We want a remote-controlled toy car for indoor cats. It roams by itself while the owner is busy, turns away from walls before it hits them, and can be driven from a hand remote. It carries a feather teaser of up to 4 g, which the owner can swap by hand. Plan on 200,000 a year. We're a plastic toy moulder with a small electronics line. Assembly is by hand, with screwdrivers and bench presses, and our moulds are two halves with two slides at most.

It has to get under furniture, so keep the car within 85 mm long, 75 mm wide and 50 mm high, not counting the teaser and whatever holds it. The remote should fit in 90 x 50 x 20 mm. Car and remote together must stay under 110 g. On a hard floor it should do 0.9 m/s, turn on the spot to get out of corners, and play for 0.7 hours on a charge. The remote has to work at 15 m, also with the car behind a sofa.

Cats are rough: expect a 20 N tug at the teaser, and nothing should give way. There will be hair everywhere, and it mustn't stop the wheels. The car charges at 5 V through USB-C, and must take a plug with the largest standard overmould, 12.35 x 6.5 mm. The socket needs covering during play. Nobody should reach a battery, in car or remote, without a tool.

**Design reasoning**

## What the cat and the floor ask

Of the 110 g allowed, I budget 95 g: 71 g for the car and 24 g for the remote. The car then weighs 0.70 N. A speed of 0.9 m/s on 36 mm wheels needs 0.9 / (2π × 0.018) = 8 rev/s, or 480 rpm.

The hard load is the cat. A 20 N tug is nearly thirty times the car's weight, so it lifts the car. It matters when somebody holds the car, and then it runs through hook, tail and socket.

## Two driven wheels and a roller

| Choice | Taken | Alternative | Why the alternative loses |
|---|---|---|---|
| Steering | two wheels, each with its motor | driven axle, steered front pair | with a 40 mm wheelbase and 30° lock it turns at 40 / tan 30° = 69 mm radius, not on the spot |
| Third support | fixed nose roller | swivelling castor | a 12.5 mm wheel with 5 mm trail sweeps 22.5 mm, into the cell's place |
| Motors | crosswise, one above the other | in line across the car | cans and pinions take 2 × (15 + 5.4) = 41 mm; with walls and wheels the car is 77 mm wide |
| Cell | upright, across the car | lying flat | its 32 mm fits neither the 26 mm ahead of the drive nor the 30.8 mm between the flanks |
| Wall sensing | infrared | bumper switch | it acts only after the hit |
| Remote link | 2.4 GHz radio | infrared | a sofa blocks it |

The fixed roller scrubs sideways in a turn. It carries about 30% of the weight, 40 mm ahead of the axle. At a friction of 0.3 that is 0.21 × 0.3 × 40 = 2.5 mN m about the vertical. The treads are 50.4 mm apart, so each wheel needs 2.5 / 50.4 × 18 = 0.9 mN m for it.

## Torque at the wheel

Drag of a tenth of the weight takes 0.07 × 18 / 2 = 0.6 mN m per wheel. With the scrub, a turning wheel needs 1.5 mN m.

The motor is a bought brushed one, 12 x 10 x 15 mm, with 0.45 mN m at stall and 16,000 rpm free. Three spur stages, 9:27, 9:27 and 10:30, give 27:1. At 90% per stage the wheel stalls at 0.45 × 27 × 0.73 = 8.9 mN m. At 480 rpm it still has 8.9 × (1 − 12,960 / 16,000) = 1.7 mN m, and at the rated 3 mN m it runs at about 390 rpm.

At stall the output teeth carry 8.9 / 6 = 1.5 N over 2.4 mm of face, or about 5 MPa at the root with a form factor of 0.3. Acetal runs on nylon at every mesh.

Each 2 mm steel half axle runs in one bore of the gear case and one of its cover. The outer bearing reaches into the hollow wheel and ends 1.4 mm short of the tread's crown. A 20 N paw on the body, borne by one wheel alone, therefore bends its axle with only 28 N mm, or 36 MPa.

Two stalled wheels react with 17.8 mN m on the body, against 0.70 × 12 = 8.4 mN m from its weight, so a hard start on a grippy floor lifts the nose. The rump reaches about 23 mm from the axle, against the tyre's 18, and touches down. To keep the nose down, the controller must ramp its starts; that ramp isn't set yet. A 4 g teaser 60 mm behind the axle takes 240 g mm of the body's 850, so the nose stays down in steady running.

## A tail that bends and a hook that holds

The teaser hangs from a ring on a springy TPU tail, which plugs into a keyed socket in the roof. Its slit plug has a barb 0.6 mm deep at each end. I estimate that it goes in with 10 N and holds about 30 N.

At 20 N along the tail, the ring is its most stressed section: 0.318 × 20 × 8.8 = 56 N mm on 2.6 mm wire, or 32 MPa. It stretches to an oval, which relieves it, but I haven't shown by how much, nor what the TPU bears.

The nylon hook is 3.2 mm thick in bend and shank. The shank stands 3.5 mm beside the line of pull: 20 × 3.5 = 70 N mm gives 22 MPa in the straight and, because the bend is tight, 33 MPa on its inside, plus 2.5 MPa of tension. Moist PA6 yields near 45 MPa, so 36 MPa holds. A 2 mm hook, 2.9 mm beside the pull, would see 100 + 6 MPa on the inside of its bend and open at about 8.5 N. The cup is 10.6 mm across, so that the shank runs wholly into it. The horn that keeps the hook on the ring is thin, to give way when the ring goes in; whether the hook clips on easily by hand has to be tried.

## Shells, visor and socket

A closed egg can't leave a mould, so the body parts 5.5 mm above the axle. Walls are 1.6 mm. Ribbed side panels fill the flanks, and their flanges are trapped between the shells.

A black visor passes infrared. Behind it a silicone baffle gives emitter and receiver a tube each and presses 0.2 mm into the visor, so that light doesn't leak across inside.

A silicone pad covers the USB-C socket and the power key. Its front is a flap on a hinge 2 mm long and, over most of its width, 0.8 mm thick, which folds back beside the plug.

## Pieces and how they are made

| Pieces | Material | Process | What it asks of the shape |
|---|---|---|---|
| Shells, panels, hubs, fork, remote cases, cell door | ABS | injection moulding | draft of 0.6 to 1°, cored bosses |
| Visor | infrared PC | injection moulding | polished face, studs staked hot |
| Gear case, covers, roller, motor pinions, second gears | acetal | injection moulding | gates off running faces or sunk below them |
| First and output gears, teaser hook | PA6 | injection moulding | all teeth in one mould half |
| Tail | TPU | injection moulding | parting in the ring's plane |
| Tyres, pad, baffle, keypad | silicone | pressing | lips that strip off the core |
| Half axles | 23MnB4 steel | cold heading, hardening | upset collar that locates the gear |
| Foam pads | foam | die cutting | flat |
| Boards | FR4 | etched, reflowed | 0.8 and 1 mm thick |

Motors, cells, pins, screws, connectors, switches, optics and feathers are bought.

## Power and leads

A 300 mAh lithium polymer cell at 0.4 A in lively play lasts 0.75 h. Foam on both faces leaves it 0.7 mm to swell.

Seventeen thin cores run to plugs on top of the main board: two per motor, three to the cell, six to the side board and four to the sensor board. None crosses a moving joint.

## The remote

Two AAA cells weigh 23 g against 3 g for a CR2032, and would take the set to 115 g. The coin cell wins.

Its holder sits under the board, so that it adds no length beside the 54 mm keypad.

## Assembly and service

1. Press the output gears on the axles and the pinions on the motors; press the motors into the gear case.
2. Load pins, axles and gears from each side, grease them, and screw on the covers.
3. Fit pad and side board to the left panel, and press both panels on the gear covers.
4. Screw the roller's fork into the lower shell, then the drive unit.
5. Add cell, sensor board and main board; plug in the cell last.
6. Stake the visor into the upper shell, and close the shells with three screws from below. These also open the car for service.
7. Press on the wheels, plug in the tail, clip on the teaser.
8. Lay keypad and board in the remote's top, screw on its bottom, fit the coin cell, and screw the door shut.

## Check against the brief

| Target | Verdict |
|---|---|
| Car 85 x 75 x 50 mm | met: 74 x 67 x 44 |
| Remote 90 x 50 x 20 mm | met: 78 x 41 x 16, over the keys |
| 110 g together | to be weighed; the budget is 95 g |
| 0.9 m/s on a hard floor | met by calculation at 3.7 V, while drag stays under 2 × 1.7 / 18 = 0.19 N; slower as the cell runs down |
| Turn on the spot | met: 1.5 mN m needed, 3 rated |
| 0.7 h of play | 0.75 h by estimate; to be tested. Above 0.43 A, or once the cell holds under 280 mAh, it falls short and needs a larger cell or gentler play |
| Turning away before walls | to be tested on dark and glossy ones; the sensing range needed at 0.9 m/s must be worked out first |
| 15 m radio reach, also behind a sofa | to be tested |
| 4 g teaser, swapped by hand | the nose stays down in steady running; clipping the thick hook on by hand is to be tried |
| 20 N tug | the hook holds by calculation, at 36 MPa of 45; the tail's ring and barb, its root in a sideways pull, and the feathers' glue are to be tested |
| Hair | to be tested: a collar reaches 3 mm into each wheel, but there is no seal, and only the fork's close cheeks keep hair off the nose roller's pin |
| USB-C plug and cover | flap clears the overmould by an estimated 0.6 mm; to be tested. Charging at 5 V is planned at 0.25 A, but its circuit isn't in the model yet |
| Batteries behind a tool | met: screws on both |
| Two slides at most | met: the gear case has two |
| 200,000 a year | not shown: it takes a count of mould cavities, cycle times and assembly hands |
| Screwdrivers and bench presses | open: the visor's studs also need a heated punch, which you would have to agree to |

Other trade-offs: the belly clears the floor by only 2 mm, so deep carpet will stop the car. Turns are timed without encoders, so they drift with the floor and the charge.

design.py (build123d, millimetres) builds the pieces and their assembly, and ends with product, the parts list, where each made piece names the folder of its shop programs. Its other words: bodies: what moves as one, the first standing still; joins: how the copies of a body hold; joints: a tree, each at 0 in the pose drawn; after: joints that move first; couples: gears, screws, belts and cables; rolls: how it runs on the floor; cables: drawn only; order: each copy with the way it comes from, and how far; show: about six seconds of the product at work; slack: loose by nature, but captive; along: threaded on before the wire is fixed; beside: lies by the product; flexes: a piece that bends as the hinge; limbs: a latch, tab or flap that bends as part of its piece; yearly: how many are made in a year; spec: the ratings, loads, sizes and flows of such a product; turn: leaves its place by turning; drives: what moves each axis; tools: tool points with their payload. Part 1 of 2:

FILE: design.py
"""Remote-control cat toy car, with its feather teaser and its remote."""
import functools
import math
from bisect import bisect
from itertools import accumulate

from build123d import *


# The car's own frame: origin in the middle of the axle, x toward the tail, y to its right, z up.
# Drive pieces, wheels and flanks are drawn with x toward the tail, y up and z outward from the middle.

# ---- Moulding and fastening
draft, least_draft = 1, 0.6
shut_off = 5                    # lean of an edge along which the mould's halves shut on each other
wall = 1.6
thin = 1.1                      # walls of inner pieces
rib = 1.0
gap = 0.1
screw_d, screw_l, pilot_d, clear_d, boss_d = 2, 6, 1.6, 2.2, 4
small_d, small_l, small_pilot_d, small_clear_d, small_boss_d = 1.7, 5, 1.35, 1.9, 3.5
tube_d, tube_bore, tube_floor = 6.2, 4.2, 1.4
peg_d, pin_press = 2, 0.02      # interference on steel, to which knurls add
crush_d, crush = 0.8, 0.05      # crush ribs, and how far they stand into what they grip
ramp_w, ramp_h = 0.7, 1.2       # lead-in of ribs and walls
dimple_d, dimple_depth = 1.3, 0.5       # sinks a gate's vestige under a face that runs

# ---- Body
nose, rump, roof, belly = -51.5, 22.5, 25.4, -17.6
brow, chin, haunch, hip = 35, 28, 24, 27        # lengths of the four round corners, seen from the side
fullness = 2.2
sole, sole_blend = 2, 0.6       # the belly is flattened this far above the floor
skid_x, skid_y, skid_z, skid_r = -30, 10.5, -13.9, 1.8      # a domed pip each side of the belly
girth = 17.3                    # half width of the egg, before its flanks are cut flat
split_z = 5.5                   # a closed shell can't leave its mould, so it is parted here
lip_h, lip_depth = 1.2, 0.8
shell_screws = [(14, -6.8, 10, 18.1), (14, 6.8, 10, 18.1), (-35.4, 7.7, 6, 17.5)]   # x, y, joint, end of the pilot hole
stop_rib_y, stop_rib_lap, flange_play = 11.5, 1.2, 0.2
rear_rib_x, rear_rib_y = 2, 12.2                            # the rear pair clears the main board's chips
rear_lap_x, rear_lap_w, front_lap_y, front_lap_w = 12, 29, 13.5, 2.4
seat_rib_x, seat_rib_span = -11, (3, 8)         # under the drive unit
cradle_top, cradle_left, cell_play = 14.5, -8.4, 0.15       # flat walls round the cell
low_cheek_z, high_cheek_z, roof_seat_w = -6.9, 15.3, 4.6
rib_root = 1.3                  # how far under the skin ribs and bosses start

# ---- Visor
visor_w, visor_rear, visor_r, visor_t = 20.6, -23.8, 4.6, 1.1
visor_drop = 0.9                # its round front corners run out at the seam, so that the shell has no knife edge
bed_t = 1.2                     # floor under the visor
window_w, window_rear = 16, -44.5               # open below, so that it passes over the baffle
visor_studs = [(x, side * y, z) for x, y, z in ((-39.5, 4, 16), (-27.5, 5.2, 21.3)) for side in (-1, 1)]    # z: under their bosses
stud_hole_d, stud_proud, stake_d, stake_h = 2.25, 3, 3.9, 1

# ---- Side panels and pad
flank = 17
panel_front, panel_rear, panel_z, panel_r = -30, -2, 4.3, 12.4
seat_y, flange_w, flange_t, seat_bevel = 15.55, 1, 0.9, 0.5
groove_pitch, groove_w, groove_depth, groove_angle, groove_border = 1.25, 0.6, 0.3, -55, 0.7
collar_d, collar_bore, collar_grip = 7, 4.5, 3  # keeps hair off the axle, and grips the gear cover
clock_l, clock_sunk = 0.95, 0.4                 # ring that clocks the panel on the gear cover
pad_x, pad_l, pad_h, pad_r, pad_proud, pad_sunk = -30.3, 16.2, 11.4, 5, 1, 0.4
usb_x, power_x = -34.4, -28.2
flap_x, hinge_l = -29.8, 2                      # the pad's front folds back clear of a USB Type-C plug's 12.35 x 6.5 overmould
usb_l, usb_w, usb_h = 8.94, 3.26, 6.5           # USB Type-C receptacle
usb_wall, usb_depth, tongue_l, tongue_t = 0.33, 6.2, 6.7, 0.7
stopper_l, stopper_squeeze = 1.8, 0.2
pad_flange, pad_wall, pad_feet, pad_squeeze = 1.8, 1.2, (-28, -24.6), 0.2
plunger_d, key_t = 2.4, 0.8
switch_l, switch_w, switch_h = 4.2, 3.2, 2.5

# ---- Wheels
tyre_r, tyre_in, tyre_crown = 18, 20.8, 25.2
tyre_section = [(15.2, tyre_in), (17.1, 22.4), (tyre_r, tyre_crown), (17.1, 28.3), (14.6, 30.9), (11, 32.4), (7, 33.3)]    # radius, outward
tyre_t, tyre_lip, tyre_lip_t = 2, 1.5, 2
flutes, flute_depth, flute_swirl, wheel_turn = 10, 0.8, 125, 2
hub_face_d, hub_face = 13.6, 33.5
hub_t, hub_boss_end, hub_ribs, tyre_keys = 1.2, 24.4, 5, 4

# ---- Nose roller
roller_x, roller_z, roller_r, roller_w = -40, -13.7, 6.25, 3
cheek_r, cheek_y = 3, 3.2
slot_x, slot_l, slot_w, fork_proud = -39.6, 14.8, 7.2, 0.3
roller_pin_d, roller_pin_l, roller_pin_end = 1.5, 6, -2.6
roller_gate_r = 1.8             # behind the fork's cheek
fork_top, fork_screw_x, saddle_z, saddle_top = -6, -38, -1.2, 0.6

# ---- Tail and teaser
tail_x, tail_z, tail_lean, foot_slope, foot_d = 15.8, 19.8, 22, 38, 7.4
stem_d, ring_reach, ring_r, ring_wire = 2.9, 38, 8.8, 2.6
plug_w, plug_t, socket_end = 5.2, 2.8, 13.6
bead, bead_back, bead_land, bead_l = 0.6, 0.2, 0.3, 2       # goes in with 10 N, and holds a pull of about 30 N
slit_w, slit_top = 2, -1.5
eye_r, hook_wire, cup_d, cup_top, cup_mouth, teaser_droop = 3.5, 3.2, 10.6, 6.3, 20.3, 32     # the wire holds a tug of 20 N
cup_bore, cup_depth = 5.6, 11.5

# ---- Drive
module, shift, backlash = 0.4, 0.4, 0.05
motor_teeth, first_teeth, second_teeth, output_teeth = 9, (27, 9), (27, 10), 30
second_angle = 36
can_d, can_flat, can_l, can_boss_d, shaft_d, shaft_end = 12, 10, 15, 4, 1, 12.9
can_play, can_ribs, can_edge_r = 0.06, 4, 0.6
stagger = can_flat / 2 + 0.6
tabs = [(x, -3.2) for x in (-2.6, 2.6)]
case_y = can_l / 2 + thin
case_z = stagger + can_flat / 2 + thin
axle_d, axle_tip_d, axle_start, axle_step, axle_end = 2, 1.8, 0.8, 24, 32.2
axle_collar_d, axle_collar_h = 3.6, 0.6
running, end_play, thrust_d, thrust_h, gear_gate_r = 0.14, 0.2, 2.8, 0.15, 2.2
gear_pin_d, gear_pin_l, pin_play, pin_boss_d, pin_cap = 1, 10, 0.04, 3, 0.9
gear_w, pinion_w, inner_plane, middle_plane, outer_plane = 1.6, 3, 5, 9.05, 11.2
bearing_d, bearing_l, bearing_end, bearing_foot_d = 4.2, 5, 23.8, 5.7
case_shoulder, case_rear, case_end_h, case_r = -3.4, 10.6, 7.2, 4
case_core_d, case_core_x = 1.4, -5.4    # from the motors
case_web, case_fillet = 1.2, 0.5
ears = [(8.6, 0), (-7.2, -9.3)]
mount_x, mount_peg_x, mount_z, mount_peg_l = -2, -18, 12.4, 1.6

# ---- Electrics
cell_t, cell_w, cell_l, cell_y, cell_z = 6.2, 20.5, 32, 1, -12.7    # pouch cell 602030 at its largest, with its protection board
foam_l, foam_w, foam_r, foam_z, strip_w = 25, 16, 1, 1, 5
foam_t, foam_fitted = 1, 0.85   # at half their thickness, the two tapes leave the cell 0.7 to swell
board_t, small_board_t = 1.0, 0.8
main_front, main_rear, main_w, main_r = -23.2, 11.5, 26, 2.5
socket_y, socket_t, socket_h, plug_in, plug_out = 5.6, 2.9, 4.25, 3, 2      # JST SH, 1 mm pitch, top entry
sockets = {"side": (-16.5, -1, 6), "right motor": (-3.9, -1, 2), "cell": (-19, 1, 3), "sensor": (-11.2, 1, 4), "left motor": (-3.9, 1, 2)}    # x, side, ways
core_d, core_bend, lead_lane, lead_arch = 0.6, 2, 13.8, 8.9
side_front, side_rear, side_h = -38, -20.5, 20.4
side_screws = [(-35.5, panel_z + z) for z in (-7.8, 7.8)]
side_wires = [(x, 11 - 1.8 * k) for x in (-23.1, -21.6) for k in range(3)]     # their solder joints lie under the main board's edge
sensor_x, sensor_top, sensor_tongue, sensor_left, sensor_right = -42.6, 13, 8.2, -6, 8.4
eye_y, eye_z, led_d, led_flange_d, led_l, led_pitch = 3, 8.9, 3, 3.8, 5.2, 2.54
led_hole, baffle_w, baffle_mouth, baffle_squeeze = 0.9, 6, 4, 0.2
sensor_wires = [(7.1, 7 + 1.5 * k) for k in range(4)]

# ---- Remote
remote_l, remote_w, remote_h, remote_r, remote_split, key_proud = 78, 41, 14.5, 6.5, 7.2, 1.5
keys = [(-17.8, 0, 19.8, 8.4, 90), (17.2, -3.1, 19.8, 8.4, 0), (17.2, 6.3, 7.2, 4.6, 0)]   # x, y, length, width, angle
mode_x, mode_d, arrow_reach = -2.9, 8.4, 5
remote_wall, remote_seat = 2, 6.6
web_t, web_l, web_w, web_x, key_play = 0.7, 54, 25, 1.6, 0.3
remote_board_l, remote_board_w, remote_screw_x, remote_hole_d = 70, 30, 31, 4.4
coin_d, coin_t, holder_l, holder_w, holder_h, holder_floor = 20, 3.2, 26, 16, 5, 1.2    # CR2032
contact_w, contact_t, contact_end = 4, 0.2, 15
leaf_root, leaf_tip, leaf_press = -8, 1, 0.5                    # the minus leaf presses the cell against the plus contact's lip
coin_y, pry_d, pry_y = -1.6, 9, 8.2                             # a scallop beside the cell lets a nail under it
door_l, door_w, door_t, hatch_l, hatch_w, door_screw_x = 44, 28, 1.2, 27, 22, 18
tongue_w, tongue_reach, tongue_slot_l = 10, 1.8, 3.8            # the door's hook
door_screw_l, neck_d, neck_l = 6, 1.2, 2.2                      # captive screw
door_r, door_boss_d, door_boss_h, door_head_z = 4, 5.4, 1.5, 1.6
remote_props = [(x, y) for x in (-21, 21) for y in (-13.9, 13.9)]
remote_at, remote_turn = (66, 4, 0), 115


# ---- Worked-out places
def polar(r, angle):
    return Vector(r * math.cos(math.radians(angle)), r * math.sin(math.radians(angle)))


def centres(a, b):
    return module * (a + b) / 2


def tip_r(teeth):
    """Pinions are shifted outward and wheels inward; the teeth are long, so that they stay in mesh with all play taken up."""
    return module * (teeth / 2 + (0.9 + shift if teeth < 17 else 1.1 - shift))


second_at = polar(centres(second_teeth[1], output_teeth), 180 - second_angle)
first_at = Vector(second_at.X - math.sqrt(centres(first_teeth[1], second_teeth[0]) ** 2 - second_at.Y ** 2), 0)
motor_at = Vector(first_at.X - math.sqrt(centres(motor_teeth, first_teeth[0]) ** 2 - stagger ** 2), stagger)
second_seat = inner_plane + gap
second_roof, first_roof = (plane + gear_w + thrust_h + end_play for plane in (middle_plane, outer_plane))
wheel_room, pinion_room = 2 * tip_r(first_teeth[0]) + 0.6, 2 * tip_r(motor_teeth) + 0.7
gear_rooms = [(second_at, wheel_room, second_roof), (first_at, wheel_room, first_roof), (motor_at, pinion_room, first_roof)]
case_front = motor_at.X - can_d / 2 - thin
cell_x = case_front - foam_fitted - cell_t / 2
cradle_x = cell_x - cell_t / 2 - foam_fitted - gap
screw_wells = [(x, y, joint) for x, y, joint, _ in shell_screws] + [(mount_x, 0, -mount_z)]
flange_face = seat_y - gap / 2
flange_back = flange_face - flange_t
panel_back = flank - wall
side_face = flank - usb_h
axle_collar = case_y - end_play - axle_collar_h
remote_board_z = remote_h - remote_wall - web_t - key_play - switch_h - board_t
key_switches = [Vector(x, y) + polar(s * arrow_reach, angle) for x, y, _, _, angle in keys[:2] for s in (-1, 1)] + [Vector(*keys[2][:2]), Vector(mode_x, 0)]
# Wheels and roller share the floor, which lifts the nose a little.
pitch = math.degrees(math.asin((roller_r - tyre_r) / math.hypot(roller_x, roller_z)) + math.atan2(-roller_z, -roller_x))
saddle_front = Plane((sensor_x - thin - gap, 0, saddle_top), z_dir=Vector(1, 0, 0).rotate(Axis.Y, shut_off))
eye_plane = Plane((sensor_x, 0, eye_z), x_dir=(0, -1, 0), z_dir=(-1, 0, 0))
tail_root = Location((tail_x, 0, tail_z), (0, tail_lean, 0))
ring_top = (tail_root * Location((0, 0, ring_reach + ring_r))).position
BASE = (Align.CENTER, Align.CENTER, Align.MIN)
CUT = Mode.SUBTRACT


# ---- Features that recur
def rod(root, tip, d, taper=0, mode=Mode.ADD):
    """A boss, pin or hole from root to tip; it is d across at the tip and widens toward the root."""
    way = Vector(tip) - Vector(root)
    with Locations(Plane(origin=root, z_dir=way)):
        if taper:
            Cone(d / 2 + way.length * math.tan(math.radians(taper)), d / 2, way.length, align=BASE, mode=mode)
        else:
            Cylinder(d / 2, way.length, align=BASE, mode=mode)


def post(x, y, root, tip, d, taper=least_draft, mode=Mode.ADD):
    rod((x, y, root), (x, y, tip), d, taper, mode)


def bore(x, y, mouth, end, d, lead=0.25, taper=0):
    """A hole along z with a lead-in at its mouth."""
    post(x, y, mouth, end, d, taper, CUT)
    post(x, y, mouth, mouth + math.copysign(lead, end - mouth), d, 45, CUT)


def dimple(r, face):
    """The pocket for a pin gate, in a face that looks along +z."""
    post(r, 0, face, face - dimple_depth, dimple_d, 10, CUT)


def wedge(x0, x1, y0, y1, root, tip, mode=Mode.ADD, ramp=None):
    """A drafted rib or slot along z, which has these sizes at its tip. ramp: "x" or "y" gives the side at x1 or y1 a lead-in."""
    grow = 2 * abs(tip - root) * math.tan(math.radians(least_draft))
    knee = tip - math.copysign(ramp_h, tip - root) * bool(ramp)
    levels = [(root, x1, y1, grow), (knee, x1, y1, 0)]
    if ramp:
        levels.append((tip, x1 - math.copysign(ramp_w, x1 - x0) * (ramp == "x"), y1 - math.copysign(ramp_w, y1 - y0) * (ramp == "y"), 0))
    faces = []
    for z, x, y, more in levels:
        with BuildSketch(Plane.XY.offset(z), mode=Mode.PRIVATE) as level:
            with Locations(((x0 + x) / 2, (y0 + y) / 2)):
                Rectangle(abs(x - x0) + more, abs(y - y0) + more)
        faces.append(level.sketch.face())
    loft(faces, ruled=True, mode=mode)


def crush_ribs(x, y, radius, count, root, tip, taper=least_draft):
    """Round ribs along z, spaced on a circle, with pointed ends that lead in."""
    for place in (Vector(x, y) + polar(radius, 360 * (k + 0.5) / count) for k in range(count)):
        post(place.X, place.Y, root, tip, crush_d, taper)
        post(place.X, place.Y, tip, tip + math.copysign(ramp_h, tip - root), gap, math.degrees(math.atan((crush_d - gap) / 2 / ramp_h)))


def slot(x, y, length, width, root, tip, angle=0, taper=0, mode=Mode.ADD):
    """A round-ended prism along z, which has these sizes at its root."""
    with BuildSketch(Plane.XY.offset(root)) as shape:
        with Locations((x, y)):
            SlotOverall(length, width, rotation=angle)
    extrude(shape.sketch, tip - root, taper=taper, mode=mode)


def turned(points, mode=Mode.ADD):
    """A profile of (radius, z) revolved about z."""
    with BuildSketch(Plane.XZ) as profile:
        Polygon(*points, align=None)
    revolve(profile.sketch, Axis.Z, mode=mode)


def teeth(count, z0, z1):
    """A ring of involute teeth, one of them on the x axis."""
    pitch_r, moved = module * count / 2, shift if count < 17 else -shift
    base, root, tip = pitch_r * math.cos(math.radians(20)), pitch_r - module * ((1.45 if count < 17 else 1.2) - moved), tip_r(count)
    involute = lambda r: math.tan(a := math.acos(min(base / r, 1))) - a
    thickness = module * (math.pi / 2 + 2 * moved * math.tan(math.radians(20))) - backlash
    half = lambda r: math.degrees(thickness / 2 / pitch_r + involute(pitch_r) - involute(r))
    flank_radii = [base, (base + tip) / 2, tip]
    with BuildSketch(Plane.XY.offset(z0)) as ring:
        with BuildLine():
            for k in range(count):
                a, b = 360 * k / count, 360 * (k + 1) / count
                ThreePointArc(*[polar(r, a - half(r)) for r in flank_radii])
                Line(polar(tip, a - half(tip)), polar(tip, a + half(tip)))
                ThreePointArc(*[polar(r, a + half(r)) for r in reversed(flank_radii)])
                Polyline(polar(base, a + half(base)), polar(root, a + half(base)), polar(root, b - half(base)), polar(base, b - half(base)))
        make_face()
    extrude(ring.sketch, z1 - z0, dir=(0, 0, 1))


# ---- The body's skin, from which shells and visor are cut
def side_outline(y, swell, inset):
    """The outline seen from the side at y; swell runs from 0 at the flank to 1 in the middle."""
    mix = lambda outer, middle: outer + (middle - outer) * swell
    r = panel_r - 0.8
    front, rear = mix(panel_front - r, nose) + inset, mix(panel_rear + r, rump) - inset
    level, power, fine = mix(panel_z, split_z), 2 / mix(2, fullness), []
    for k, (end, way, length, height) in enumerate(((rear, 1, hip, belly), (rear, 1, haunch, roof), (front, -1, brow, roof), (front, -1, chin, belly))):
        a, b = mix(r, length) - inset, mix(r, abs(height - split_z)) - inset
        for t in (math.radians(90 * (k - 1) + step) for step in range(91)):
            x, z = end - way * a * (1 - abs(math.cos(t)) ** power), level + math.copysign(b * abs(math.sin(t)) ** power, height)
            lowest = sole - tyre_r + inset + x * math.tan(math.radians(pitch))
            fine.append(Vector(x, y, (z + lowest + math.hypot(z - lowest, sole_blend)) / 2))
    fine.append(fine[0])
    run = [0, *accumulate((q - p).length for p, q in zip(fine, fine[1:]))]
    spots = [(bisect(run, s := run[-1] * k / 36) - 1, s) for k in range(36)]
    points = [fine[i] + (fine[i + 1] - fine[i]) * ((s - run[i]) / (run[i + 1] - run[i])) for i, s in spots]
    return Wire([Edge.make_spline(points, periodic=True, parameters=list(range(37)))])


@functools.cache
def skin(depth=0):
    """The body as one solid, or what lies that deep under its surface."""
    last, bulge, sections = math.radians(84), 11, []
    for t in (last * k / 6 for k in range(-6, 7)):
        normal = Vector(girth * math.cos(t), bulge * math.sin(t)).normalized()
        swell = (math.cos(t) - math.cos(last)) / (1 - math.cos(last))
        sections.append(side_outline(girth * math.sin(t) - depth * normal.Y, swell, depth * normal.X))
    return Solid.make_loft(sections)


@functools.cache
def flank_prism(grow, half_width, bevel=0):
    """The panels' outline, drawn across the body."""
    with BuildPart() as prism:
        with BuildSketch(Plane.XZ):
            with Locations(((panel_front + panel_rear) / 2, panel_z)):
                SlotCenterToCenter(panel_rear - panel_front, 2 * (panel_r + grow))
        extrude(amount=half_width, both=True)
        if bevel:
            chamfer(prism.edges().group_by(Axis.Y)[0] + prism.edges().group_by(Axis.Y)[-1], bevel)
    return prism.part


@functools.cache
def nose_pocket(width, rear, floor, radius):
    """A round-cornered pocket that is open to the front and the top."""
    with BuildPart() as pocket:
        with BuildSketch(Plane.XY.offset(floor)):
            with Locations((rear, 0)):
                Rectangle(50, width, align=(Align.MAX, Align.CENTER))
        extrude(amount=30, taper=-draft)
        fillet(pocket.edges().filter_by_position(Axis.Z, floor - 1, floor + 20), radius)
    return pocket.part


def visor_outline(grow=0):
    return nose_pocket(visor_w + 2 * grow, visor_rear + grow, split_z - visor_drop - grow, visor_r + grow)


def sensor_window():
    return nose_pocket(window_w, window_rear, split_z - 3, 2)


def lap_zones(z0, z1, grow):
    """Where the two shells lap: round the rump, and between visor and panels."""
    zones = [(rear_lap_x, rump, 0, rear_lap_w)] + [(nose, panel_front - panel_r + 3, side * front_lap_y, front_lap_w) for side in (-1, 1)]
    return [Solid.make_box(x1 - x0, width + 2 * grow, z1 - z0, Plane((x0, y - width / 2 - grow, z0))) for x0, x1, y, width in zones]


def stop_ribs(root):
    """Ramped ribs behind the panels' flanges; the front right one also braces the screw boss, and the middle ones the cell's cheeks."""
    front_x, front_y, *_ = shell_screws[-1]
    guide = cell_w / 2 + cell_play + thin / 2
    for x, starts in ((front_x, (-stop_rib_y, front_y + rib)), (cell_x, (cell_y - guide, cell_y + guide)), (rear_rib_x, (-rear_rib_y, rear_rib_y))):
        on_round = max(panel_front - x, x - panel_rear, 0)
        tip = panel_z + math.copysign(math.sqrt(panel_r ** 2 - on_round ** 2) - stop_rib_lap, root)
        for y in starts:
            wedge(x - thin / 2, x + thin / 2, y, math.copysign(flange_back - flange_play, y), root, tip, ramp="y")


def cell_cheek(side, front, root, tip):
    """A flat, ramped wall beside the cell."""
    face = cell_y + side * (cell_w / 2 + cell_play + abs(tip - root) * math.tan(math.radians(least_draft)))
    wedge(front, cell_x + cell_t / 2, face + side * thin, face, root, tip, ramp="y")


def cell_seat(y0, y1, root, tip):
    """Two ribs, on which the foam strip at one end of the cell lies."""
    for x in (cell_x - thin, cell_x + thin):
        wedge(x - thin / 2, x + thin / 2, y0, y1, root, tip)


def roller_slot(grow, top, mode):
    slot(slot_x, 0, slot_l + 2 * grow, slot_w + 2 * grow, belly - 1, top, taper=least_draft, mode=mode)


def tail_plug(mode):
    slot(tail_x, 0, plug_w, plug_t, socket_end, roof, 90, -least_draft, mode)


def foot_plane():
    return Plane(origin=(tail_x, 0, tail_z), x_dir=(0, 1, 0), z_dir=Vector(0, 0, 1).rotate(Axis.Y, foot_slope))


# ---- Shells
def make_upper_shell():
    bed = visor_t + 0.05
    with BuildPart() as inside:
        for x, y, joint, _ in shell_screws:
            post(x, y, roof, joint, boss_d)
        for x, y, z in visor_studs:
            post(x, y, roof, z, stud_hole_d + 2 * rib)
        # Ribs that keep the sensor board, the cell and the front of the drive unit in their seats
        wedge(sensor_x - 0.6, sensor_x + small_board_t + 0.6, -thin / 2, thin / 2, roof, sensor_top + end_play)
        cell_seat(-roof_seat_w / 2, roof_seat_w / 2, roof, cell_z + cell_l + foam_fitted)
        cell_cheek(-1, cell_x - cell_t / 2, roof, high_cheek_z)
        for x, y in ((small_boss_d / 2, thin / 2), (thin / 2, small_boss_d / 2)):
            wedge(mount_peg_x - x, mount_peg_x + x, -y, y, roof, mount_z + mount_peg_l + end_play)
        slot(tail_x, 0, plug_w + 2 * thin, plug_t + 2 * thin, socket_end, roof, 90, -draft)
        stop_ribs(roof)
        add(skin(rib_root), mode=Mode.INTERSECT)
    with BuildPart() as shell:
        add(skin())
        split(bisect_by=Plane.XY.offset(split_z))
        add(skin(wall) - (visor_outline(thin) - skin(bed + bed_t)), mode=CUT)
        add(flank_prism(flange_w + gap, seat_y, seat_bevel), mode=CUT)
        add(flank_prism(0, 2 * flank), mode=CUT)
        for zone in lap_zones(split_z - 1, split_z + lip_h + gap, gap):
            add(zone & skin(lip_depth - gap / 2), mode=CUT)
        add(visor_outline(gap) - skin(bed), mode=CUT)
        add(sensor_window(), mode=CUT)
        add(inside.part)
        # Screw holes, stud holes and the tail's seat and keyed socket
        for x, y, joint, end in shell_screws:
            bore(x, y, joint, end, pilot_d - 0.1, taper=least_draft)
        for x, y, z in visor_studs:
            post(x, y, roof, z, stud_hole_d, mode=CUT)
        with Locations(foot_plane()):
            Cylinder(foot_d, 3, align=BASE, mode=CUT)
        tail_plug(CUT)
    return shell.part


def make_lower_shell():
    saddle_y, front = sensor_tongue / 2 + thin + gap, cradle_x - thin
    with BuildPart() as saddle:  # a hood over the roller, from its leaning, open front to the cell's cradle and the screw tube
        wedge(nose, front + gap, -saddle_y, saddle_y, belly, saddle_top)
        split(bisect_by=saddle_front)
        wedge(shell_screws[-1][0], front + gap, 0, saddle_y + thin, belly, saddle_top)
    with BuildPart() as inside:
        for x, y, joint, _ in shell_screws:
            post(x, y, belly, joint, tube_d)
        # Seats of the drive unit
        post(mount_x, 0, belly, -mount_z, tube_d)
        post(mount_peg_x, 0, belly, -mount_z, boss_d + 0.2)
        for side in (-1, 1):
            wedge(seat_rib_x - rib / 2, seat_rib_x + rib / 2, *[side * y for y in seat_rib_span], belly, -case_z)
        # Cradle of the cell: a flat wall ahead, which the saddle and the screw tube brace, a cheek each side, and a seat
        left, right = cell_y - cell_w / 2, cell_y + cell_w / 2
        wedge(front, cradle_x, cradle_left, right + thin, belly, cradle_top, ramp="x")
        wedge(front, cradle_x, left - thin, cradle_left, belly, low_cheek_z - ramp_h)
        cell_cheek(-1, front, belly, low_cheek_z)
        cell_cheek(1, front, belly, cradle_top)
        cell_seat(left - thin, right, belly, cell_z - foam_fitted)
        # Saddle over the roller, with the slots of the sensor board
        add(saddle.part)
        for side in (-1, 1):
            wedge(sensor_x - thin, sensor_x + small_board_t + thin, side * 3.2, side * (sensor_tongue / 2 + rib), saddle_z, split_z)
        stop_ribs(belly)
        add(skin(rib_root), mode=Mode.INTERSECT)
    with BuildPart() as shell:
        add(skin())
        split(bisect_by=Plane.XY.offset(split_z + lip_h), keep=Keep.BOTTOM)
        with Locations(*[(skid_x, side * skid_y, skid_z) for side in (-1, 1)]):
            Sphere(skid_r)
        add(skin(wall), mode=CUT)
        above = Solid.make_box(100, 60, 5, Plane((-65, -30, split_z)))
        add(above.cut(*[zone & skin(lip_depth + gap / 2) for zone in lap_zones(split_z - 1, split_z + 3, 0)]), mode=CUT)
        add(flank_prism(flange_w + gap, seat_y, seat_bevel), mode=CUT)
        add(flank_prism(0, 2 * flank), mode=CUT)
        add(inside.part)
        roller_slot(0, saddle_z, CUT)
        post(fork_screw_x, 0, saddle_top, saddle_z, clear_d, 0, CUT)
        wedge(sensor_x - gap, sensor_x + small_board_t + gap, -sensor_tongue / 2 - 1.5 * gap, sensor_tongue / 2 + 1.5 * gap, split_z, saddle_top, CUT)
        for x, y, top in screw_wells:
            post(x, y, belly, top - tube_floor, tube_bore, mode=CUT)
            post(x, y, top - tube_floor, top, clear_d, 0, CUT)
        bore(mount_peg_x, 0, -mount_z, -mount_z - 2.5, peg_d + gap)
    return shell.part


def visor_blank(proud):
    """The visor, with studs that stand this far out of the shell's bosses."""
    with BuildPart() as visor:
        add(skin() & visor_outline())
        split(bisect_by=Plane.XY.offset(split_z))
        add(skin(visor_t), mode=CUT)
        for x, y, z in visor_studs:
            with BuildPart(mode=Mode.PRIVATE) as stud:
                post(x, y, roof, z - proud, peg_d)
                add(skin(visor_t / 2), mode=Mode.INTERSECT)
            add(stud.part)
    return visor.part


def make_visor():
    with BuildPart() as visor:
        add(visor_blank(0))
        for x, y, z in visor_studs:  # heads, formed hot under the shell
            post(x, y, z, z - stake_h, stake_d - stake_h, 26)
    return visor.part


def panel_blank(with_pad):
    """A ribbed side panel with its flange and axle collar."""
    middle, length = (panel_front + panel_rear) / 2, panel_rear - panel_front
    span = lambda r: (length + 2 * r, 2 * r)
    with BuildPart() as panel:
        slot(middle, panel_z, *span(panel_r + flange_w - gap), flange_back, flange_face)
        chamfer(panel.edges().group_by(Axis.Z)[-1], seat_bevel - gap)
        slot(middle, panel_z, *span(panel_r - gap), flange_face, flank)
        slot(middle, panel_z, *span(panel_r - 1.2), flange_back, panel_back, mode=CUT)
        with BuildSketch(Plane.XY.offset(flank)):
            with Locations(Location((middle, panel_z), groove_angle)):
                with GridLocations(0, groove_pitch, 1, 41):
                    Rectangle(60, groove_w)
            with Locations((middle, panel_z)):
                SlotOverall(*span(panel_r - gap - groove_border), mode=Mode.INTERSECT)
            Circle(collar_d / 2 + groove_border, mode=CUT)
            if with_pad:
                with Locations((pad_x, panel_z)):
                    RectangleRounded(pad_l + 2 * groove_border, pad_h + 2 * groove_border, pad_r + groove_border, mode=CUT)
        extrude(amount=-groove_depth, mode=CUT)
        post(0, 0, flank, bearing_end, collar_d - 0.2, draft)
        bore(0, 0, panel_back, bearing_end, collar_bore, 0.45, draft)
        # The ring that goes over the gear cover's peg
        post(first_at.X, 0, panel_back, panel_back - clock_l, pin_boss_d + gap + 2 * thin)
        bore(first_at.X, 0, panel_back - clock_l, panel_back + clock_sunk, pin_boss_d + gap)
    return panel.part


def pad_prism(grow, front, root, tip, mode=Mode.ADD):
    """The pad's outline, behind front."""
    with BuildSketch(Plane.XY.offset(root)) as shape:
        with Locations((pad_x, panel_z)):
            RectangleRounded(pad_l + 2 * grow, pad_h + 2 * grow, pad_r + grow)
        with Locations((front, panel_z)):
            Rectangle(2 * pad_l, 2 * pad_h, align=(Align.MIN, Align.CENTER), mode=Mode.INTERSECT)
    extrude(shape.sketch, tip - root, mode=mode)


def make_left_panel():
    with BuildPart() as panel:
        add(panel_blank(True))
        pad_prism(gap, pad_x - pad_l, flank, flank - pad_sunk, CUT)
        # Openings for the USB-C socket, and for the key and its lights
        slot(usb_x, panel_z, usb_l + 0.3, usb_w + 0.3, panel_back, flank, 90, mode=CUT)
        pad_prism(gap, flap_x - gap, panel_back, flank, CUT)
        for x, y in side_screws:
            post(x, y, panel_back, side_face, small_boss_d)
            bore(x, y, side_face, side_face + small_l - 0.2, small_pilot_d)
    return panel.part


def make_right_panel():
    with BuildPart() as panel:  # the left one mirrored, without the pad
        add(panel_blank(False))
        mirror(about=Plane.XY, mode=Mode.REPLACE)
    return panel.part


def make_pad():
    floor, face = flank - pad_sunk, flank + pad_proud
    with BuildPart() as feet:  # they stand on the side board, which so clamps the flange to the panel
        pad_prism(pad_flange, pad_feet[0], panel_back, side_face - pad_squeeze)
        pad_prism(pad_flange - pad_wall, flap_x, panel_back, side_face - pad_squeeze, CUT)
        split(bisect_by=Plane.YZ.offset(pad_feet[1]), keep=Keep.BOTTOM)
    with BuildPart() as pad:
        pad_prism(0, pad_x - pad_l, floor, face)
        fillet(pad.edges().group_by(Axis.Z)[-1], 0.3)
        # Moulded marks: power over the key, lightning over the socket
        with BuildSketch(Plane.XY.offset(face)):
            with Locations((power_x, panel_z + 0.3)):
                Circle(2.2)
                Circle(1.8, mode=CUT)
                Rectangle(1.8, 3, align=(Align.CENTER, Align.MIN), mode=CUT)
                Rectangle(0.4, 2.5, align=(Align.CENTER, Align.MIN))
            with Locations((usb_x, panel_z + 0.3)):
                Polygon((0.5, 2.2), (-1.1, -0.3), (-0.1, -0.3), (-0.5, -2.2), (1.1, 0.3), (0.1, 0.3), align=None)
        extrude(amount=-0.2, mode=CUT)
        # The flap is relieved from its root to the socket, so that it bends easily
        with Locations((flap_x, panel_z, floor)):
            Box(flap_x - usb_x, pad_h, pad_sunk, align=(Align.MAX, Align.CENTER, Align.MIN), mode=CUT)
        # Stopper, squeezed into the socket round its tongue
        grip = stopper_squeeze - 2 * usb_wall
        slot(usb_x, panel_z, usb_l + 1.2, usb_w + 1.2, floor, flank, 90, mode=CUT)
        slot(usb_x, panel_z, usb_l + grip, usb_w + grip, flank, flank - stopper_l + 0.3, 90)
        slot(usb_x, panel_z, usb_l + grip, usb_w + grip, flank - stopper_l + 0.3, flank - stopper_l, 90, 35)
        with Locations((usb_x, panel_z, flank - stopper_l)):
            Box(tongue_t + 2 * gap, tongue_l + 2 * gap, 1, align=BASE, mode=CUT)
        # The key: a hollow neck through the panel, a flange behind it, and a plunger under the thin face, where the lights shine through
        pad_prism(0, flap_x, floor, panel_back)
        pad_prism(pad_flange, flap_x, panel_back, panel_back - flange_t)
        add(feet.part)
        pad_prism(-pad_wall, flap_x - hinge_l, panel_back - flange_t, face - key_t, CUT)  # the thin face runs on as the flap's hinge
        post(power_x, panel_z, face - key_t, side_face + switch_h, plunger_d, 2 * draft)
    return pad.part


# ---- Nose roller
def make_fork():
    inner = roller_w / 2 + end_play
    with BuildPart() as fork:
        roller_slot(-gap, fork_top, Mode.ADD)
        add(skin(-fork_proud), mode=Mode.INTERSECT)
        roller_slot(-gap - rib, fork_top - thin, CUT)
        with BuildPart() as cheeks:
            with BuildSketch(Plane.XZ):
                with Locations((roller_x, roller_z)):
                    Circle(cheek_r)
                    Polygon((-cheek_r, 0), (cheek_r, 0), (cheek_r + 0.2, fork_top - roller_z - 0.5), (-cheek_r - 0.2, fork_top - roller_z - 0.5), align=None)
            extrude(amount=cheek_y, both=True)
            fillet(cheeks.edges().filter_by(Plane.XZ).filter_by_position(Axis.Z, 2 * belly, fork_top - 1), 0.9)
            wedge(roller_x - roller_r, roller_x + roller_r, -inner, inner, belly, fork_top, CUT)
        # Screw boss, and the pin's hole: blind on the left, and half covered by the shell on the right
        post(fork_screw_x, 0, fork_top, saddle_z, boss_d)
        bore(fork_screw_x, 0, saddle_z, saddle_top - screw_l - 0.6, pilot_d)
        rod((roller_x, cheek_y, roller_z), (roller_x, roller_pin_end + roller_pin_l, roller_z), 3.4)
        rod((roller_x, slot_w, roller_z), (roller_x, roller_pin_end, roller_z), roller_pin_d - pin_press, mode=CUT)
    return fork.part


def make_roller():
    with BuildPart() as roller:
        Cylinder(roller_r, roller_w)
        fillet(roller.edges().filter_by(GeomType.CIRCLE), 1.45)
        for side in (-1, 1):
            turned([(r, side * z) for r, z in ((2.8, roller_w / 2), (3.1, 0.8), (4, 0.8), (4.4, roller_w / 2))], CUT)
        Hole(roller_pin_d / 2 + 0.08)
        dimple(roller_gate_r, roller_w / 2)
    return roller.part


# ---- Wheels
@functools.cache
def dome(share, inset=0):
    """(radius, z) on the tyre's section, or that deep under it; share runs from 0 at the inner face to 1 at the hub."""
    section = Edge.make_spline([Vector(*p) for p in tyre_section])
    point, along = section @ share, section % share
    return point.X - inset * along.Y, point.Y + inset * along.X


def hub_form(inset, rim, mode):
    """The hub's dome and raised face, at that depth under the tyre's surface."""
    under = inset - tyre_t
    curve = [dome(k / 10, inset) for k in range(3, 10)]
    neck = (hub_face_d / 2 - under, dome(1, inset)[1] + under / 6)
    with BuildSketch(Plane.XZ) as profile:
        with BuildLine():
            Polyline((0, rim), (tyre_r - inset, rim), curve[0])
            Spline(*curve, neck)
            Polyline(neck, (neck[0], hub_face - under), (0, hub_face - under), (0, rim))
        make_face()
    revolve(profile.sketch, Axis.Z, mode=mode)


def tyre_key_blocks(mode):
    with Locations((0, 0, tyre_in + tyre_lip_t)):
        with PolarLocations(tyre_r - tyre_t - 0.4, tyre_keys, 45):
            Box(1.8, 3, 1.2, align=BASE, mode=mode)


def make_tyre():
    lip_r = tyre_r - tyre_t - tyre_lip
    around, rings = [360 * k / (8 * flutes) for k in range(8 * flutes)], []
    for f in (k / 28 for k in range(29)):  # from the tread to the hub the flutes deepen, swirl and fade
        depth = flute_depth * math.sin(math.pi * min(max(f - 0.1, 0) / 0.8, 1)) ** 2
        crest, floor = Vector(*dome(f)), Vector(*dome(f, depth))
        places = [crest + (floor - crest) * math.cos(math.radians(a - flute_swirl * f) * flutes / 2) ** 4 for a in around]
        rings.append([polar(p.X, a) + Vector(0, 0, p.Y) for a, p in zip(around, places)])
    wires = [Wire([Edge.make_spline(ring, periodic=True, parameters=list(range(len(ring) + 1)))]) for ring in rings]
    with BuildPart() as tyre:
        add(Solid.make_loft(wires))
        hub_form(tyre_t, tyre_in + tyre_lip_t, CUT)
        post(0, 0, tyre_in - 1, tyre_crown, 2 * lip_r, 0, CUT)
        tyre_key_blocks(Mode.ADD)
    return tyre.part


def make_hub():
    rim = tyre_in + tyre_lip_t
    with BuildPart() as ribs:
        with BuildSketch(Plane.XY.offset(tyre_crown + 2.5)):
            with PolarLocations(tyre_r / 2, hub_ribs):
                Rectangle(tyre_r - 3, thin)
        extrude(amount=hub_face - tyre_crown, taper=-least_draft)
        post(0, 0, hub_face, hub_boss_end, bearing_d)
        hub_form(tyre_t + hub_t / 2, rim, Mode.INTERSECT)
    with BuildPart() as hub:
        hub_form(tyre_t, rim, Mode.ADD)
        hub_form(tyre_t + hub_t, rim, CUT)
        tyre_key_blocks(CUT)
        add(ribs.part)
        bore(0, 0, hub_boss_end, axle_end, axle_tip_d - pin_press, 0.3)
    return hub.part


def axle_profile():
    """The output gear is pressed up to the collar, which also sets the wheel's end float."""
    r, tip, top = axle_d / 2, axle_tip_d / 2, axle_collar + axle_collar_h
    return [(0, axle_start), (r - 0.25, axle_start), (r, axle_start + 0.3), (r, axle_collar), (axle_collar_d / 2, axle_collar), (axle_collar_d / 2, top), (r, top),
            (r, axle_step), (tip, axle_step + 0.3), (tip, axle_end - 0.3), (tip - 0.25, axle_end), (0, axle_end)]


def make_half_axle():
    with BuildPart() as axle:  # its knurls, under the output gear and under the hub, aren't drawn
        turned(axle_profile())
    return axle.part


# ---- Drive unit
def can_prism(x, y, grow, root, tip, taper=0, corner_r=0):
    """The motor's flat-sided section."""
    with BuildSketch(Plane.XY.offset(root)) as shape:
        with Locations((x, y)):
            Circle(can_d / 2 + grow)
            Rectangle(2 * can_d, can_flat + 2 * grow, mode=Mode.INTERSECT)
        if corner_r:
            fillet(shape.vertices(), corner_r)
    extrude(shape.sketch, tip - root, taper=taper)


def case_outline(front, inset):
    """The outline of the gear room."""
    rear, z = case_rear - inset, case_z - inset
    shoulder, end = case_shoulder - inset / 3, case_end_h / 2 - inset / 2
    with BuildSketch(mode=Mode.PRIVATE) as shape:
        Polygon((front, -z), (shoulder, -z), (rear, -end), (rear, end), (shoulder, z), (front, z), align=None)
        fillet(shape.vertices().filter_by_position(Axis.X, front + 1, rear + 1), case_r - inset)
    return shape.sketch


def case_prism(front, inset, root, tip, taper=0):
    extrude(case_outline(front, inset).moved(Location((0, 0, root))), tip - root, taper=taper)


def gear_room():
    """The hollow under the web, from the rim inward, between motor sleeves and bosses; all its corners are rounded."""
    depth = case_y - case_web / 2
    flare = depth * math.tan(math.radians(least_draft))
    with BuildPart(mode=Mode.PRIVATE) as room:
        with BuildSketch(Plane.XY.offset(-case_y)) as rim:
            add(case_outline(motor_at.X, thin - flare))
            smooth = rim.vertices()
            with Locations((motor_at.X, -stagger), (motor_at.X, stagger)):
                Circle(can_d / 2 + thin - flare, mode=CUT)
            with Locations((first_at.X + 0.3, 0)):
                Circle(pin_boss_d / 2, mode=CUT)
            with Locations(*[(x, -y) for x, y in ears]):
                Circle(small_boss_d / 2, mode=CUT)
            fillet([v for v in rim.vertices() if all(v.distance(w) > gap / 10 for w in smooth)], case_fillet + 2 * gap)
        extrude(amount=depth, taper=least_draft)
        post(0, 0, 0, end_play - inner_plane, bearing_d, mode=CUT)
        post(second_at.X, -second_at.Y, 0, -second_seat, pin_boss_d, mode=CUT)
        fillet(room.edges().group_by(Axis.Z)[-1], case_fillet)
    return room.part


def motor_pocket():
    """The motor goes in with its pinion on, up to a floor whose corner is rounded like the can's."""
    flare = (case_y + can_l / 2) * math.tan(math.radians(least_draft))
    with BuildPart(mode=Mode.PRIVATE) as pocket:
        can_prism(motor_at.X, stagger, can_play + flare, -case_y, can_l / 2, least_draft, case_fillet + 3 * gap)
        fillet(pocket.edges().group_by(Axis.Z)[-1], case_fillet)
    return pocket.part


def make_gear_case():
    """The same on both sides, turned half round about x."""
    hollows = [hollow.rotate(Axis.X, turn) for hollow in (gear_room(), motor_pocket()) for turn in (0, 180)]
    with BuildPart() as case:
        for side in (-1, 1):
            case_prism(motor_at.X, 0, 0, side * case_y, least_draft)
            for y in (-stagger, stagger):
                can_prism(motor_at.X, y, thin, 0, side * case_y, least_draft)
            wedge(case_front + gap, motor_at.X, -stagger, stagger, 0, side * case_y)  # a flat face for the cell
        add(hollows, mode=CUT)
        for side in (-1, 1):
            # Screw boss and peg: for the main board above, for the lower shell below
            rod((mount_x, side * 6, 0), (mount_x, side * mount_z, 0), boss_d)
            rod((mount_peg_x, side * (case_z - 0.5), 0), (mount_peg_x, side * mount_z, 0), small_boss_d)
            rod((mount_peg_x, side * mount_z, 0), (mount_peg_x, side * (mount_z + mount_peg_l), 0), peg_d - 0.2, 3.5)
        for side in (-1, 1):
            # The ribs grip the motor's can from end to end
            crush_ribs(motor_at.X, side * stagger, (can_d + crush_d - crush) / 2, can_ribs, side * can_l / 2, -side * (case_y - ramp_h - gap))
            post(motor_at.X, side * stagger, side * can_l / 2, side * case_y, 2 * tip_r(motor_teeth) + 3 * gap, 0, CUT)
            post(motor_at.X + case_core_x, 0, side * case_y, side * thin / 2, case_core_d, least_draft, CUT)
            bore(0, 0, side * (inner_plane - end_play), side * (axle_start - end_play), axle_d + running)
            bore(second_at.X, side * second_at.Y, side * second_seat, side * (second_roof + thin - gear_pin_l), gear_pin_d + pin_play, 0.15)
            bore(first_at.X, 0, side * case_y, side * (first_roof + thin - gear_pin_l), gear_pin_d + pin_play, 0.15)
            for x, y in ears:
                bore(x, side * y, side * case_y, side * thin / 2, small_pilot_d - 0.1, taper=least_draft)
            rod((mount_x, side * mount_z, 0), (mount_x, side * (mount_z - screw_l + 0.4), 0), pilot_d, mode=CUT)
    return case.part


def make_gear_cover():
    with BuildPart() as cover:
        case_prism(first_at.X + 0.6, 0.1, case_y, case_y + thin)
        for at, d, top in gear_rooms:
            post(at.X, at.Y, case_y, top + thin, d + 2 * rib, draft)
        post(motor_at.X, -stagger, case_y, case_y + thin, can_boss_d, 0)  # holds the other side's motor in
        post(0, 0, case_y, bearing_end, bearing_d)
        post(second_at.X, second_at.Y, second_roof, second_roof + thin + pin_cap, pin_boss_d)
        # The side panel is pushed over three ribs up to a shoulder, and the first pin's boss clocks it
        post(0, 0, case_y, panel_back, bearing_foot_d)
        grip_end = panel_back + collar_grip
        crush_ribs(0, 0, (collar_bore - crush_d) / 2 + (bearing_end - grip_end) * math.tan(math.radians(draft)) + crush, 3, panel_back, grip_end, draft)
        post(first_at.X, 0, first_roof, panel_back + clock_sunk - gap, pin_boss_d - gap / 2)
        for at, d, top in gear_rooms:
            post(at.X, at.Y, case_y, top, d, draft, CUT)
        post(0, 0, bearing_end, bearing_end - bearing_l, axle_d + running, 0, CUT)
        bore(0, 0, case_y, bearing_end - bearing_l, axle_d + 0.3, taper=least_draft)  # relieved, so that the axle runs at its two ends
        for at, _, top in gear_rooms[:2]:
            bore(at.X, at.Y, top, top + thin + gap, gear_pin_d + pin_play, 0.15)
        for x, y in ears:
            post(x, y, case_y, case_y + thin, small_clear_d, 0, CUT)
    return cover.part


def make_motor_pinion():
    with BuildPart() as pinion:  # pressed flush with the shaft's tip, while the shaft's other end stands on an anvil
        teeth(motor_teeth, shaft_end - pinion_w, shaft_end)
        bore(0, 0, shaft_end - pinion_w, shaft_end, shaft_d - 2 * pin_press, 0.15)
    return pinion.part


def compound_gear(counts, pinion_end, plane):
    with BuildPart() as gear:
        teeth(counts[0], plane, plane + gear_w)
        teeth(counts[1], pinion_end, plane)
        post(0, 0, plane + gear_w, plane + gear_w + thrust_h, thrust_d, 0)
        bore(0, 0, pinion_end, plane + 2 * gear_w, gear_pin_d + gap, 0.1)
        dimple(gear_gate_r, plane + gear_w)
    return gear.part


def make_first_gear():
    return compound_gear(first_teeth, case_y + end_play, outer_plane)


def make_second_gear():
    return compound_gear(second_teeth, second_seat + end_play, middle_plane)


def make_output_gear():
    with BuildPart() as gear:
        teeth(output_teeth, inner_plane + 0.4, axle_collar)
        post(0, 0, inner_plane, axle_collar, 4.4, 0)
        bore(0, 0, axle_collar, inner_plane, axle_d - 2 * pin_press)
    return gear.part


def make_motor_can():
    with BuildPart() as can:
        can_prism(0, 0, 0, -can_l / 2, can_l / 2)
        fillet(can.edges().group_by(Axis.Z)[-1], can_edge_r)  # the closed end of the drawn can
        post(0, 0, can_l / 2, can_l / 2 + 0.7, can_boss_d, 0)
        post(0, 0, -can_l / 2, -case_y, can_boss_d, 0)
        with Locations(*[(x, -y, -can_l / 2 - 1) for x, y in tabs]):
            Box(1.2, 0.3, 2)
        Cylinder(3.6, can_l - 2.4, mode=CUT)
        post(0, 0, -case_y, case_y, shaft_d + 0.04, 0, CUT)
    return can.part


def make_motor_rotor():
    with BuildPart() as rotor:  # the knurl on its shaft isn't drawn
        post(0, 0, end_play - case_y, shaft_end, shaft_d, 0)
        post(0, 0, -3, can_l / 2 - 1.3, 6.6, 0)  # armature
        post(0, 0, -can_l / 2 + 1.3, -3, 2.4, 0)  # commutator
    return rotor.part


# ---- Tail and teaser
def make_tail():
    """Drawn along z from its root; the plug is upright in the car."""
    flare = [(0, foot_d), (0.7, foot_d - 0.4), (1.4, 5.6), (2.2, 4.3), (3.2, 3.5), (4.5, stem_d + 0.2)]  # height, diameter
    with BuildPart() as plug:  # keyed, with a barb under the socket
        tail_plug(Mode.ADD)
        split(bisect_by=foot_plane().offset(0.2), keep=Keep.BOTTOM)
        for drop, length, width in ((0, plug_w, plug_t), (bead_back, plug_w + 2 * bead, plug_t), (bead_back + bead_land, plug_w + 2 * bead, plug_t), (bead_l, plug_w - 0.4, plug_t - 0.4)):
            with BuildSketch(Plane.XY.offset(socket_end - drop)):
                with Locations((tail_x, 0)):
                    SlotOverall(length, width, rotation=90)
        loft(ruled=True)
    with BuildPart() as tail:
        for height, d in flare:
            with BuildSketch(Plane(Location((0, 0, height), (0, (foot_slope - tail_lean) * (1 - (height / flare[-1][0]) ** 2), 0)))):
                Circle(d / 2)
        loft()
        post(0, 0, flare[-1][0] - 0.5, ring_reach - ring_r, stem_d - 0.5, 0.75)
        for drop, width in ((3.2, 2.6), (2, 3), (1.2, 3.9), (0.3, 6)):  # the stem blends into the ring
            with BuildSketch(Plane.XY.offset(ring_reach - ring_r - drop)):
                Ellipse(ring_wire / 2 - 0.35 * (drop < 1) - 0.1, width / 2 - 0.1)
        loft()
        with Locations((0, 0, ring_reach)):
            Torus(ring_r, ring_wire / 2, rotation=(0, 90, 0))
        add(plug.part.moved(tail_root.inverse()))
        with Locations((0, 0, slit_top)):  # the slit lets the barb through
            Box(2 * foot_d, slit_w, 2 * foot_d, align=(Align.CENTER, Align.CENTER, Align.MAX), mode=CUT)
    return tail.part


def make_teaser_hook():
    """Drawn along x from the middle of its eye."""
    with BuildPart() as hook:
        rod((cup_top, 0, 0), (cup_mouth, 0, 0), cup_d)
        fillet(hook.edges().filter_by(GeomType.CIRCLE).sort_by(Axis.X)[0], 1.4)
        fillet(hook.edges().filter_by(GeomType.CIRCLE).sort_by(Axis.X)[-1], 0.4)
        with BuildLine(Plane.XZ) as path:
            Line((cup_top + 2, eye_r), (0, eye_r))
            ThreePointArc((0, eye_r), (-eye_r, 0), (0, -eye_r))
        with BuildSketch(Plane.YZ.offset(cup_top + 2)):
            with Locations((0, eye_r)):
                Circle(hook_wire / 2)
        sweep(path=path.line)
        rod((cup_top + 1.5, 0, eye_r - 0.6), (cup_top - 4, 0, eye_r), hook_wire - 0.2, 7)  # the shank swells into the cup
        rod((0, 0, -eye_r), (0.7, 0, -eye_r), hook_wire / 2, 48)  # a blunt cone, past which the ring slips in
        rod((cup_top + 1.5, 0, -2.2), (2.6, 0, -3.3), 0.9, 10)  # the horn that keeps it on the ring
        rod((cup_mouth, 0, 0), (cup_mouth - cup_depth, 0, 0), cup_bore, least_draft, CUT)
    return hook.part


def vane(length, bend, strand, spread):
    """One feather, flat in XY: a curved vane whose barbs part toward their ends."""
    radius, count, sides = length / math.radians(bend), round(length / 2), []
    quill = lambda s, side: Vector(0, radius) + polar(radius - side * 0.3, math.degrees(s / radius) - 90)

    def on_barb(f, side, share):
        s, run = 2 + (length - 2) * f, share * strand * (0.6 + 0.4 * math.sin(math.pi * f ** 0.7))
        return quill(s, side) + polar(run, math.degrees(s / radius) + side * (spread * (1 - f) ** 0.7 + 12 - 0.4 * run))

    for side in (-1, 1):
        points = [quill(0, side), quill(2, side)]
        for k in range(count):
            full = 1 - 0.1 * (k * 3 % 4)
            points += [on_barb((k + step) / count, side, share) for step, share in ((0, 0.4), (0.2, 0.65 * full), (0.45, full), (0.55, full), (0.8, 0.65 * full))]
        sides.append(points)
    return Solid.extrude(Face(Wire.make_polygon(sides[0] + [quill(length + 2, 0)] + sides[1][::-1])), (0, 0, 0.3))


def tuft(side, feathers):
    """Feathers on a bound root, which fills half of the cup; each has its yaw and tilt."""
    with BuildPart() as bunch:
        rod((cup_mouth - cup_depth, 0, 0), (cup_mouth + 0.5, 0, 0), cup_bore - 0.05)
        split(bisect_by=Plane.XY, keep=Keep.TOP if side > 0 else Keep.BOTTOM)
        for yaw, tilt, *sizes in feathers:
            add(vane(*sizes).moved(Location((cup_mouth - 0.5, yaw / 18 + 0.15, side)) * Rot(0, 0, yaw) * Rot(0, tilt, 0) * Rot(90, 0, 0)))
    return bunch.part

def make_turquoise_feathers():
    return tuft(1, [(-26, -14, 25, -12, 13, 24), (-10, 0, 49, -14, 19, 34), (6, -14, 42, -12, 17, 28)])


def make_violet_feathers():
    return tuft(-1, [(-18, 22, 15, -12, 16, 44), (-2, 12, 27, -10, 20, 52), (14, 30, 19, -12, 19, 52)])


# ---- Electrics
def make_main_board():
    with BuildPart() as board:
        with BuildSketch() as outline:
            with Locations(((main_front + main_rear) / 2, 0)):
                Rectangle(main_rear - main_front, main_w)
            with Locations((side_rear + 0.5, small_board_t + 0.5 - side_face)):  # clears the side board
                Rectangle(main_w, main_w, align=Align.MAX, mode=CUT)
            fillet(outline.vertices().filter_by_position(Axis.X, main_front - 1, 0), 1)
            fillet(outline.vertices().group_by(Axis.X)[-1], main_r)
            with Locations((mount_x, 0), (mount_peg_x, 0)):
                Circle(clear_d / 2, mode=CUT)
        extrude(amount=board_t)
    return board.part


def make_side_board():
    with BuildPart() as board:
        with BuildSketch() as outline:
            with Locations(((side_front + side_rear) / 2, panel_z)):
                Rectangle(side_rear - side_front, side_h)
            fillet(outline.vertices().group_by(Axis.X)[0], 2.4)
            with Locations(*side_screws):
                Circle(small_clear_d / 2, mode=CUT)
        extrude(amount=small_board_t)
    return board.part


def make_sensor_board():
    """Seen from the front: x runs to the car's left, y up."""
    half = sensor_tongue / 2
    with BuildPart() as board:
        with BuildSketch() as outline:
            low = split_z + 0.2
            Polygon((-half, saddle_top), (half, saddle_top), (half, low), (-sensor_left, low), (-sensor_left, sensor_top), (-sensor_right, sensor_top), (-sensor_right, low), (-half, low), align=None)
            fillet(outline.vertices(), 0.6)
            with Locations(*[(x, eye_z + z) for x in (-eye_y, eye_y) for z in (-led_pitch / 2, led_pitch / 2)]):
                Circle(led_hole / 2, mode=CUT)
        extrude(amount=small_board_t)
    return board.part


def make_baffle():
    """A soft boot that presses on the visor, so that emitter and receiver each have a tube of their own."""
    reach = sensor_x - nose
    with BuildPart() as baffle:
        slot(0, 0, 2 * eye_y + baffle_w, baffle_w, 0, reach, taper=draft)
        add(skin(visor_t - baffle_squeeze).moved(eye_plane.location.inverse()), mode=Mode.INTERSECT)
        for x in (-eye_y, eye_y):
            post(x, 0, 0, led_l, led_d - 0.05, 0, CUT)
            post(x, 0, 0, 1.1, led_flange_d + 0.1, 0, CUT)
            with Locations((x, 0, led_l - 1.4)):
                Cone((led_d - 0.05) / 2, baffle_mouth / 2, reach - led_l + 1.4, align=BASE, mode=CUT)
    return baffle.part


def make_optic():
    """T-1 (3 mm) package, with its leads clipped."""
    with BuildPart() as optic:
        Cylinder(led_d / 2, led_l, align=BASE)
        fillet(optic.edges().group_by(Axis.Z)[-1], 1.4)
        Cylinder(led_flange_d / 2, 1, align=BASE)
        with Locations((0, -led_pitch / 2, -0.7), (0, led_pitch / 2, -0.7)):
            Box(0.5, 0.5, 1.4)
    return optic.part


def make_cell():
    with BuildPart() as cell:
        Box(cell_t, cell_w, cell_l, align=BASE)
        fillet(cell.edges(), 1.2)
    return cell.part


def foam(length, width):
    with BuildPart() as tape:
        with BuildSketch():
            RectangleRounded(length, width, foam_r)
        extrude(amount=foam_t)
    return tape.part


def make_foam_tape():
    return foam(foam_l, foam_w)


def make_foam_strip():
    return foam(strip_w, foam_w)


def make_usb_socket():
    with BuildPart() as socket:
        slot(0, 0, usb_l, usb_w, 0, usb_h, 90)
        slot(0, 0, usb_l - 2 * usb_wall, usb_w - 2 * usb_wall, usb_h - usb_depth, usb_h, 90, mode=CUT)
        Box(tongue_t, tongue_l, usb_h - 1.1, align=BASE)
    return socket.part


def make_switch():
    with BuildPart() as switch:
        Box(switch_l, switch_w, switch_h - 0.7, align=BASE)
        Cylinder(1.1, switch_h, align=BASE)
    return switch.part


def plug_nose(ways, grip, mode):
    """The part of a plug that is in its socket; the rib keys it."""
    with Locations((0, 0, socket_h - plug_in)):
        Box(ways + 0.9 + grip, 1.6, plug_in, align=BASE, mode=mode)
    with Locations((ways / 2, 0.9, socket_h - plug_in)):
        Box(0.6, 0.4, plug_in, align=BASE, mode=mode)


def make_socket(ways):
    with BuildPart() as socket:
        Box(ways + 2, socket_t, socket_h, align=BASE)
        plug_nose(ways, 0, CUT)
    return socket.part


def make_plug(ways):
    with BuildPart() as plug:
        with Locations((0, 0, socket_h)):
            Box(ways + 3, socket_t - 0.4, plug_out, align=BASE)
        plug_nose(ways, 0.04, Mode.ADD)
    return plug.part


def make_pin(d, length):
    with BuildPart() as pin:
        Cylinder(d / 2, length, align=BASE)
        chamfer(pin.edges().filter_by(GeomType.CIRCLE), d / 10)
    return pin.part


def make_screw(d, length, necked=False):
    """Pan head, thread-forming, with a cross recess; a necked one has a blunt point."""
    if necked:
        shank = [(neck_d / 2, -length), (d / 2, 0.3 * d - length), (d / 2, -neck_l), (neck_d / 2, -neck_l), (neck_d / 2, 0)]
    else:
        shank = [(0.1 * d, -length), (d / 2, 0.8 * d - length), (d / 2, 0)]
    with BuildPart() as screw:
        turned([(0, -length), *shank, (0.95 * d, 0), (0.95 * d, 0.48 * d), (0.65 * d, 0.83 * d), (0, 0.83 * d)])
        with Locations((0, 0, 0.83 * d)):
            Box(d, 0.22 * d, d, mode=CUT)
            Box(0.22 * d, d, d, mode=CUT)
    return screw.part


# ---- Remote
@functools.cache
def remote_body(depth=0):
    with BuildPart() as body:
        slot(0, 0, remote_l - 2 * depth, remote_w - 2 * depth, depth, remote_h - depth)
        fillet(body.edges().group_by(Axis.Z)[0] + body.edges().group_by(Axis.Z)[-1], remote_r - depth)
    return body.part


def key_prisms(grow, root, tip, taper, mode):
    for x, y, length, width, angle in keys:
        slot(x, y, length + 2 * grow, width + 2 * grow, root, tip, angle, taper, mode)
    post(mode_x, 0, root, tip, mode_d + 2 * grow, taper, mode)


def make_remote_top():
    ceiling = remote_h - remote_wall
    with BuildPart() as top:
        add(remote_body())
        split(bisect_by=Plane.XY.offset(remote_split))
        add(remote_body(remote_wall), mode=CUT)
        slot(0, 0, remote_l - remote_wall + gap, remote_w - remote_wall + gap, remote_split, remote_split + lip_h + gap, mode=CUT)
        key_prisms(0.2, ceiling - 1, remote_h, 0, CUT)
        for x in (-remote_screw_x, remote_screw_x):  # bosses, with wings that bear on the board
            post(x, 0, ceiling + 0.3, remote_seat, boss_d)
            wedge(x - rib / 2, x + rib / 2, -3.4, 3.4, ceiling + 0.3, remote_board_z + board_t)
            bore(x, 0, remote_seat, ceiling, pilot_d - 0.1, taper=least_draft)
    return top.part


def make_remote_bottom():
    well = door_t + door_boss_h
    with BuildPart() as bottom:
        add(remote_body())
        split(bisect_by=Plane.XY.offset(remote_split), keep=Keep.BOTTOM)
        slot(0, 0, remote_l - remote_wall - gap, remote_w - remote_wall - gap, remote_split, remote_split + lip_h)
        add(remote_body(remote_wall), mode=CUT)
        with BuildSketch(Plane.XY.offset(remote_wall - 0.3)):
            RectangleRounded(door_l + 2 * thin, door_w + 2 * thin, door_r + thin)
        extrude(amount=door_t + thin - remote_wall + 0.3)
        for x in (-remote_screw_x, remote_screw_x):
            post(x, 0, remote_wall - 0.3, remote_board_z, tube_d)
            post(x, 0, 0, remote_seat - tube_floor, tube_bore, mode=CUT)
            post(x, 0, remote_board_z, remote_seat, boss_d + 3 * gap, mode=CUT)
            post(x, 0, 0, remote_seat, clear_d, 0, CUT)
        for x, y in remote_props:
            post(x, y, remote_wall - 0.3, remote_board_z, 1.6)
        with BuildSketch():
            RectangleRounded(door_l + 2 * gap, door_w + 2 * gap, door_r + gap)
        extrude(amount=door_t, mode=CUT)
        with BuildSketch():
            with Locations((0, coin_y)):
                RectangleRounded(hatch_l, hatch_w, 3)
            with Locations((0, pry_y)):
                Circle(pry_d / 2)
            with Locations((-door_l / 2 - gap, 0)):
                Rectangle(tongue_slot_l, tongue_w + 4 * gap, align=(Align.MIN, Align.CENTER))
        extrude(amount=remote_split, mode=CUT)
        post(door_screw_x, 0, door_t, well + door_t, door_boss_d + 2 * thin + 2 * gap)
        post(door_screw_x, 0, well + door_t, remote_board_z - 0.3, small_boss_d)
        post(door_screw_x, 0, door_t, well, door_boss_d + 4 * gap, 0, CUT)
        bore(door_screw_x, 0, well, remote_board_z - 0.3, small_pilot_d)
    return bottom.part
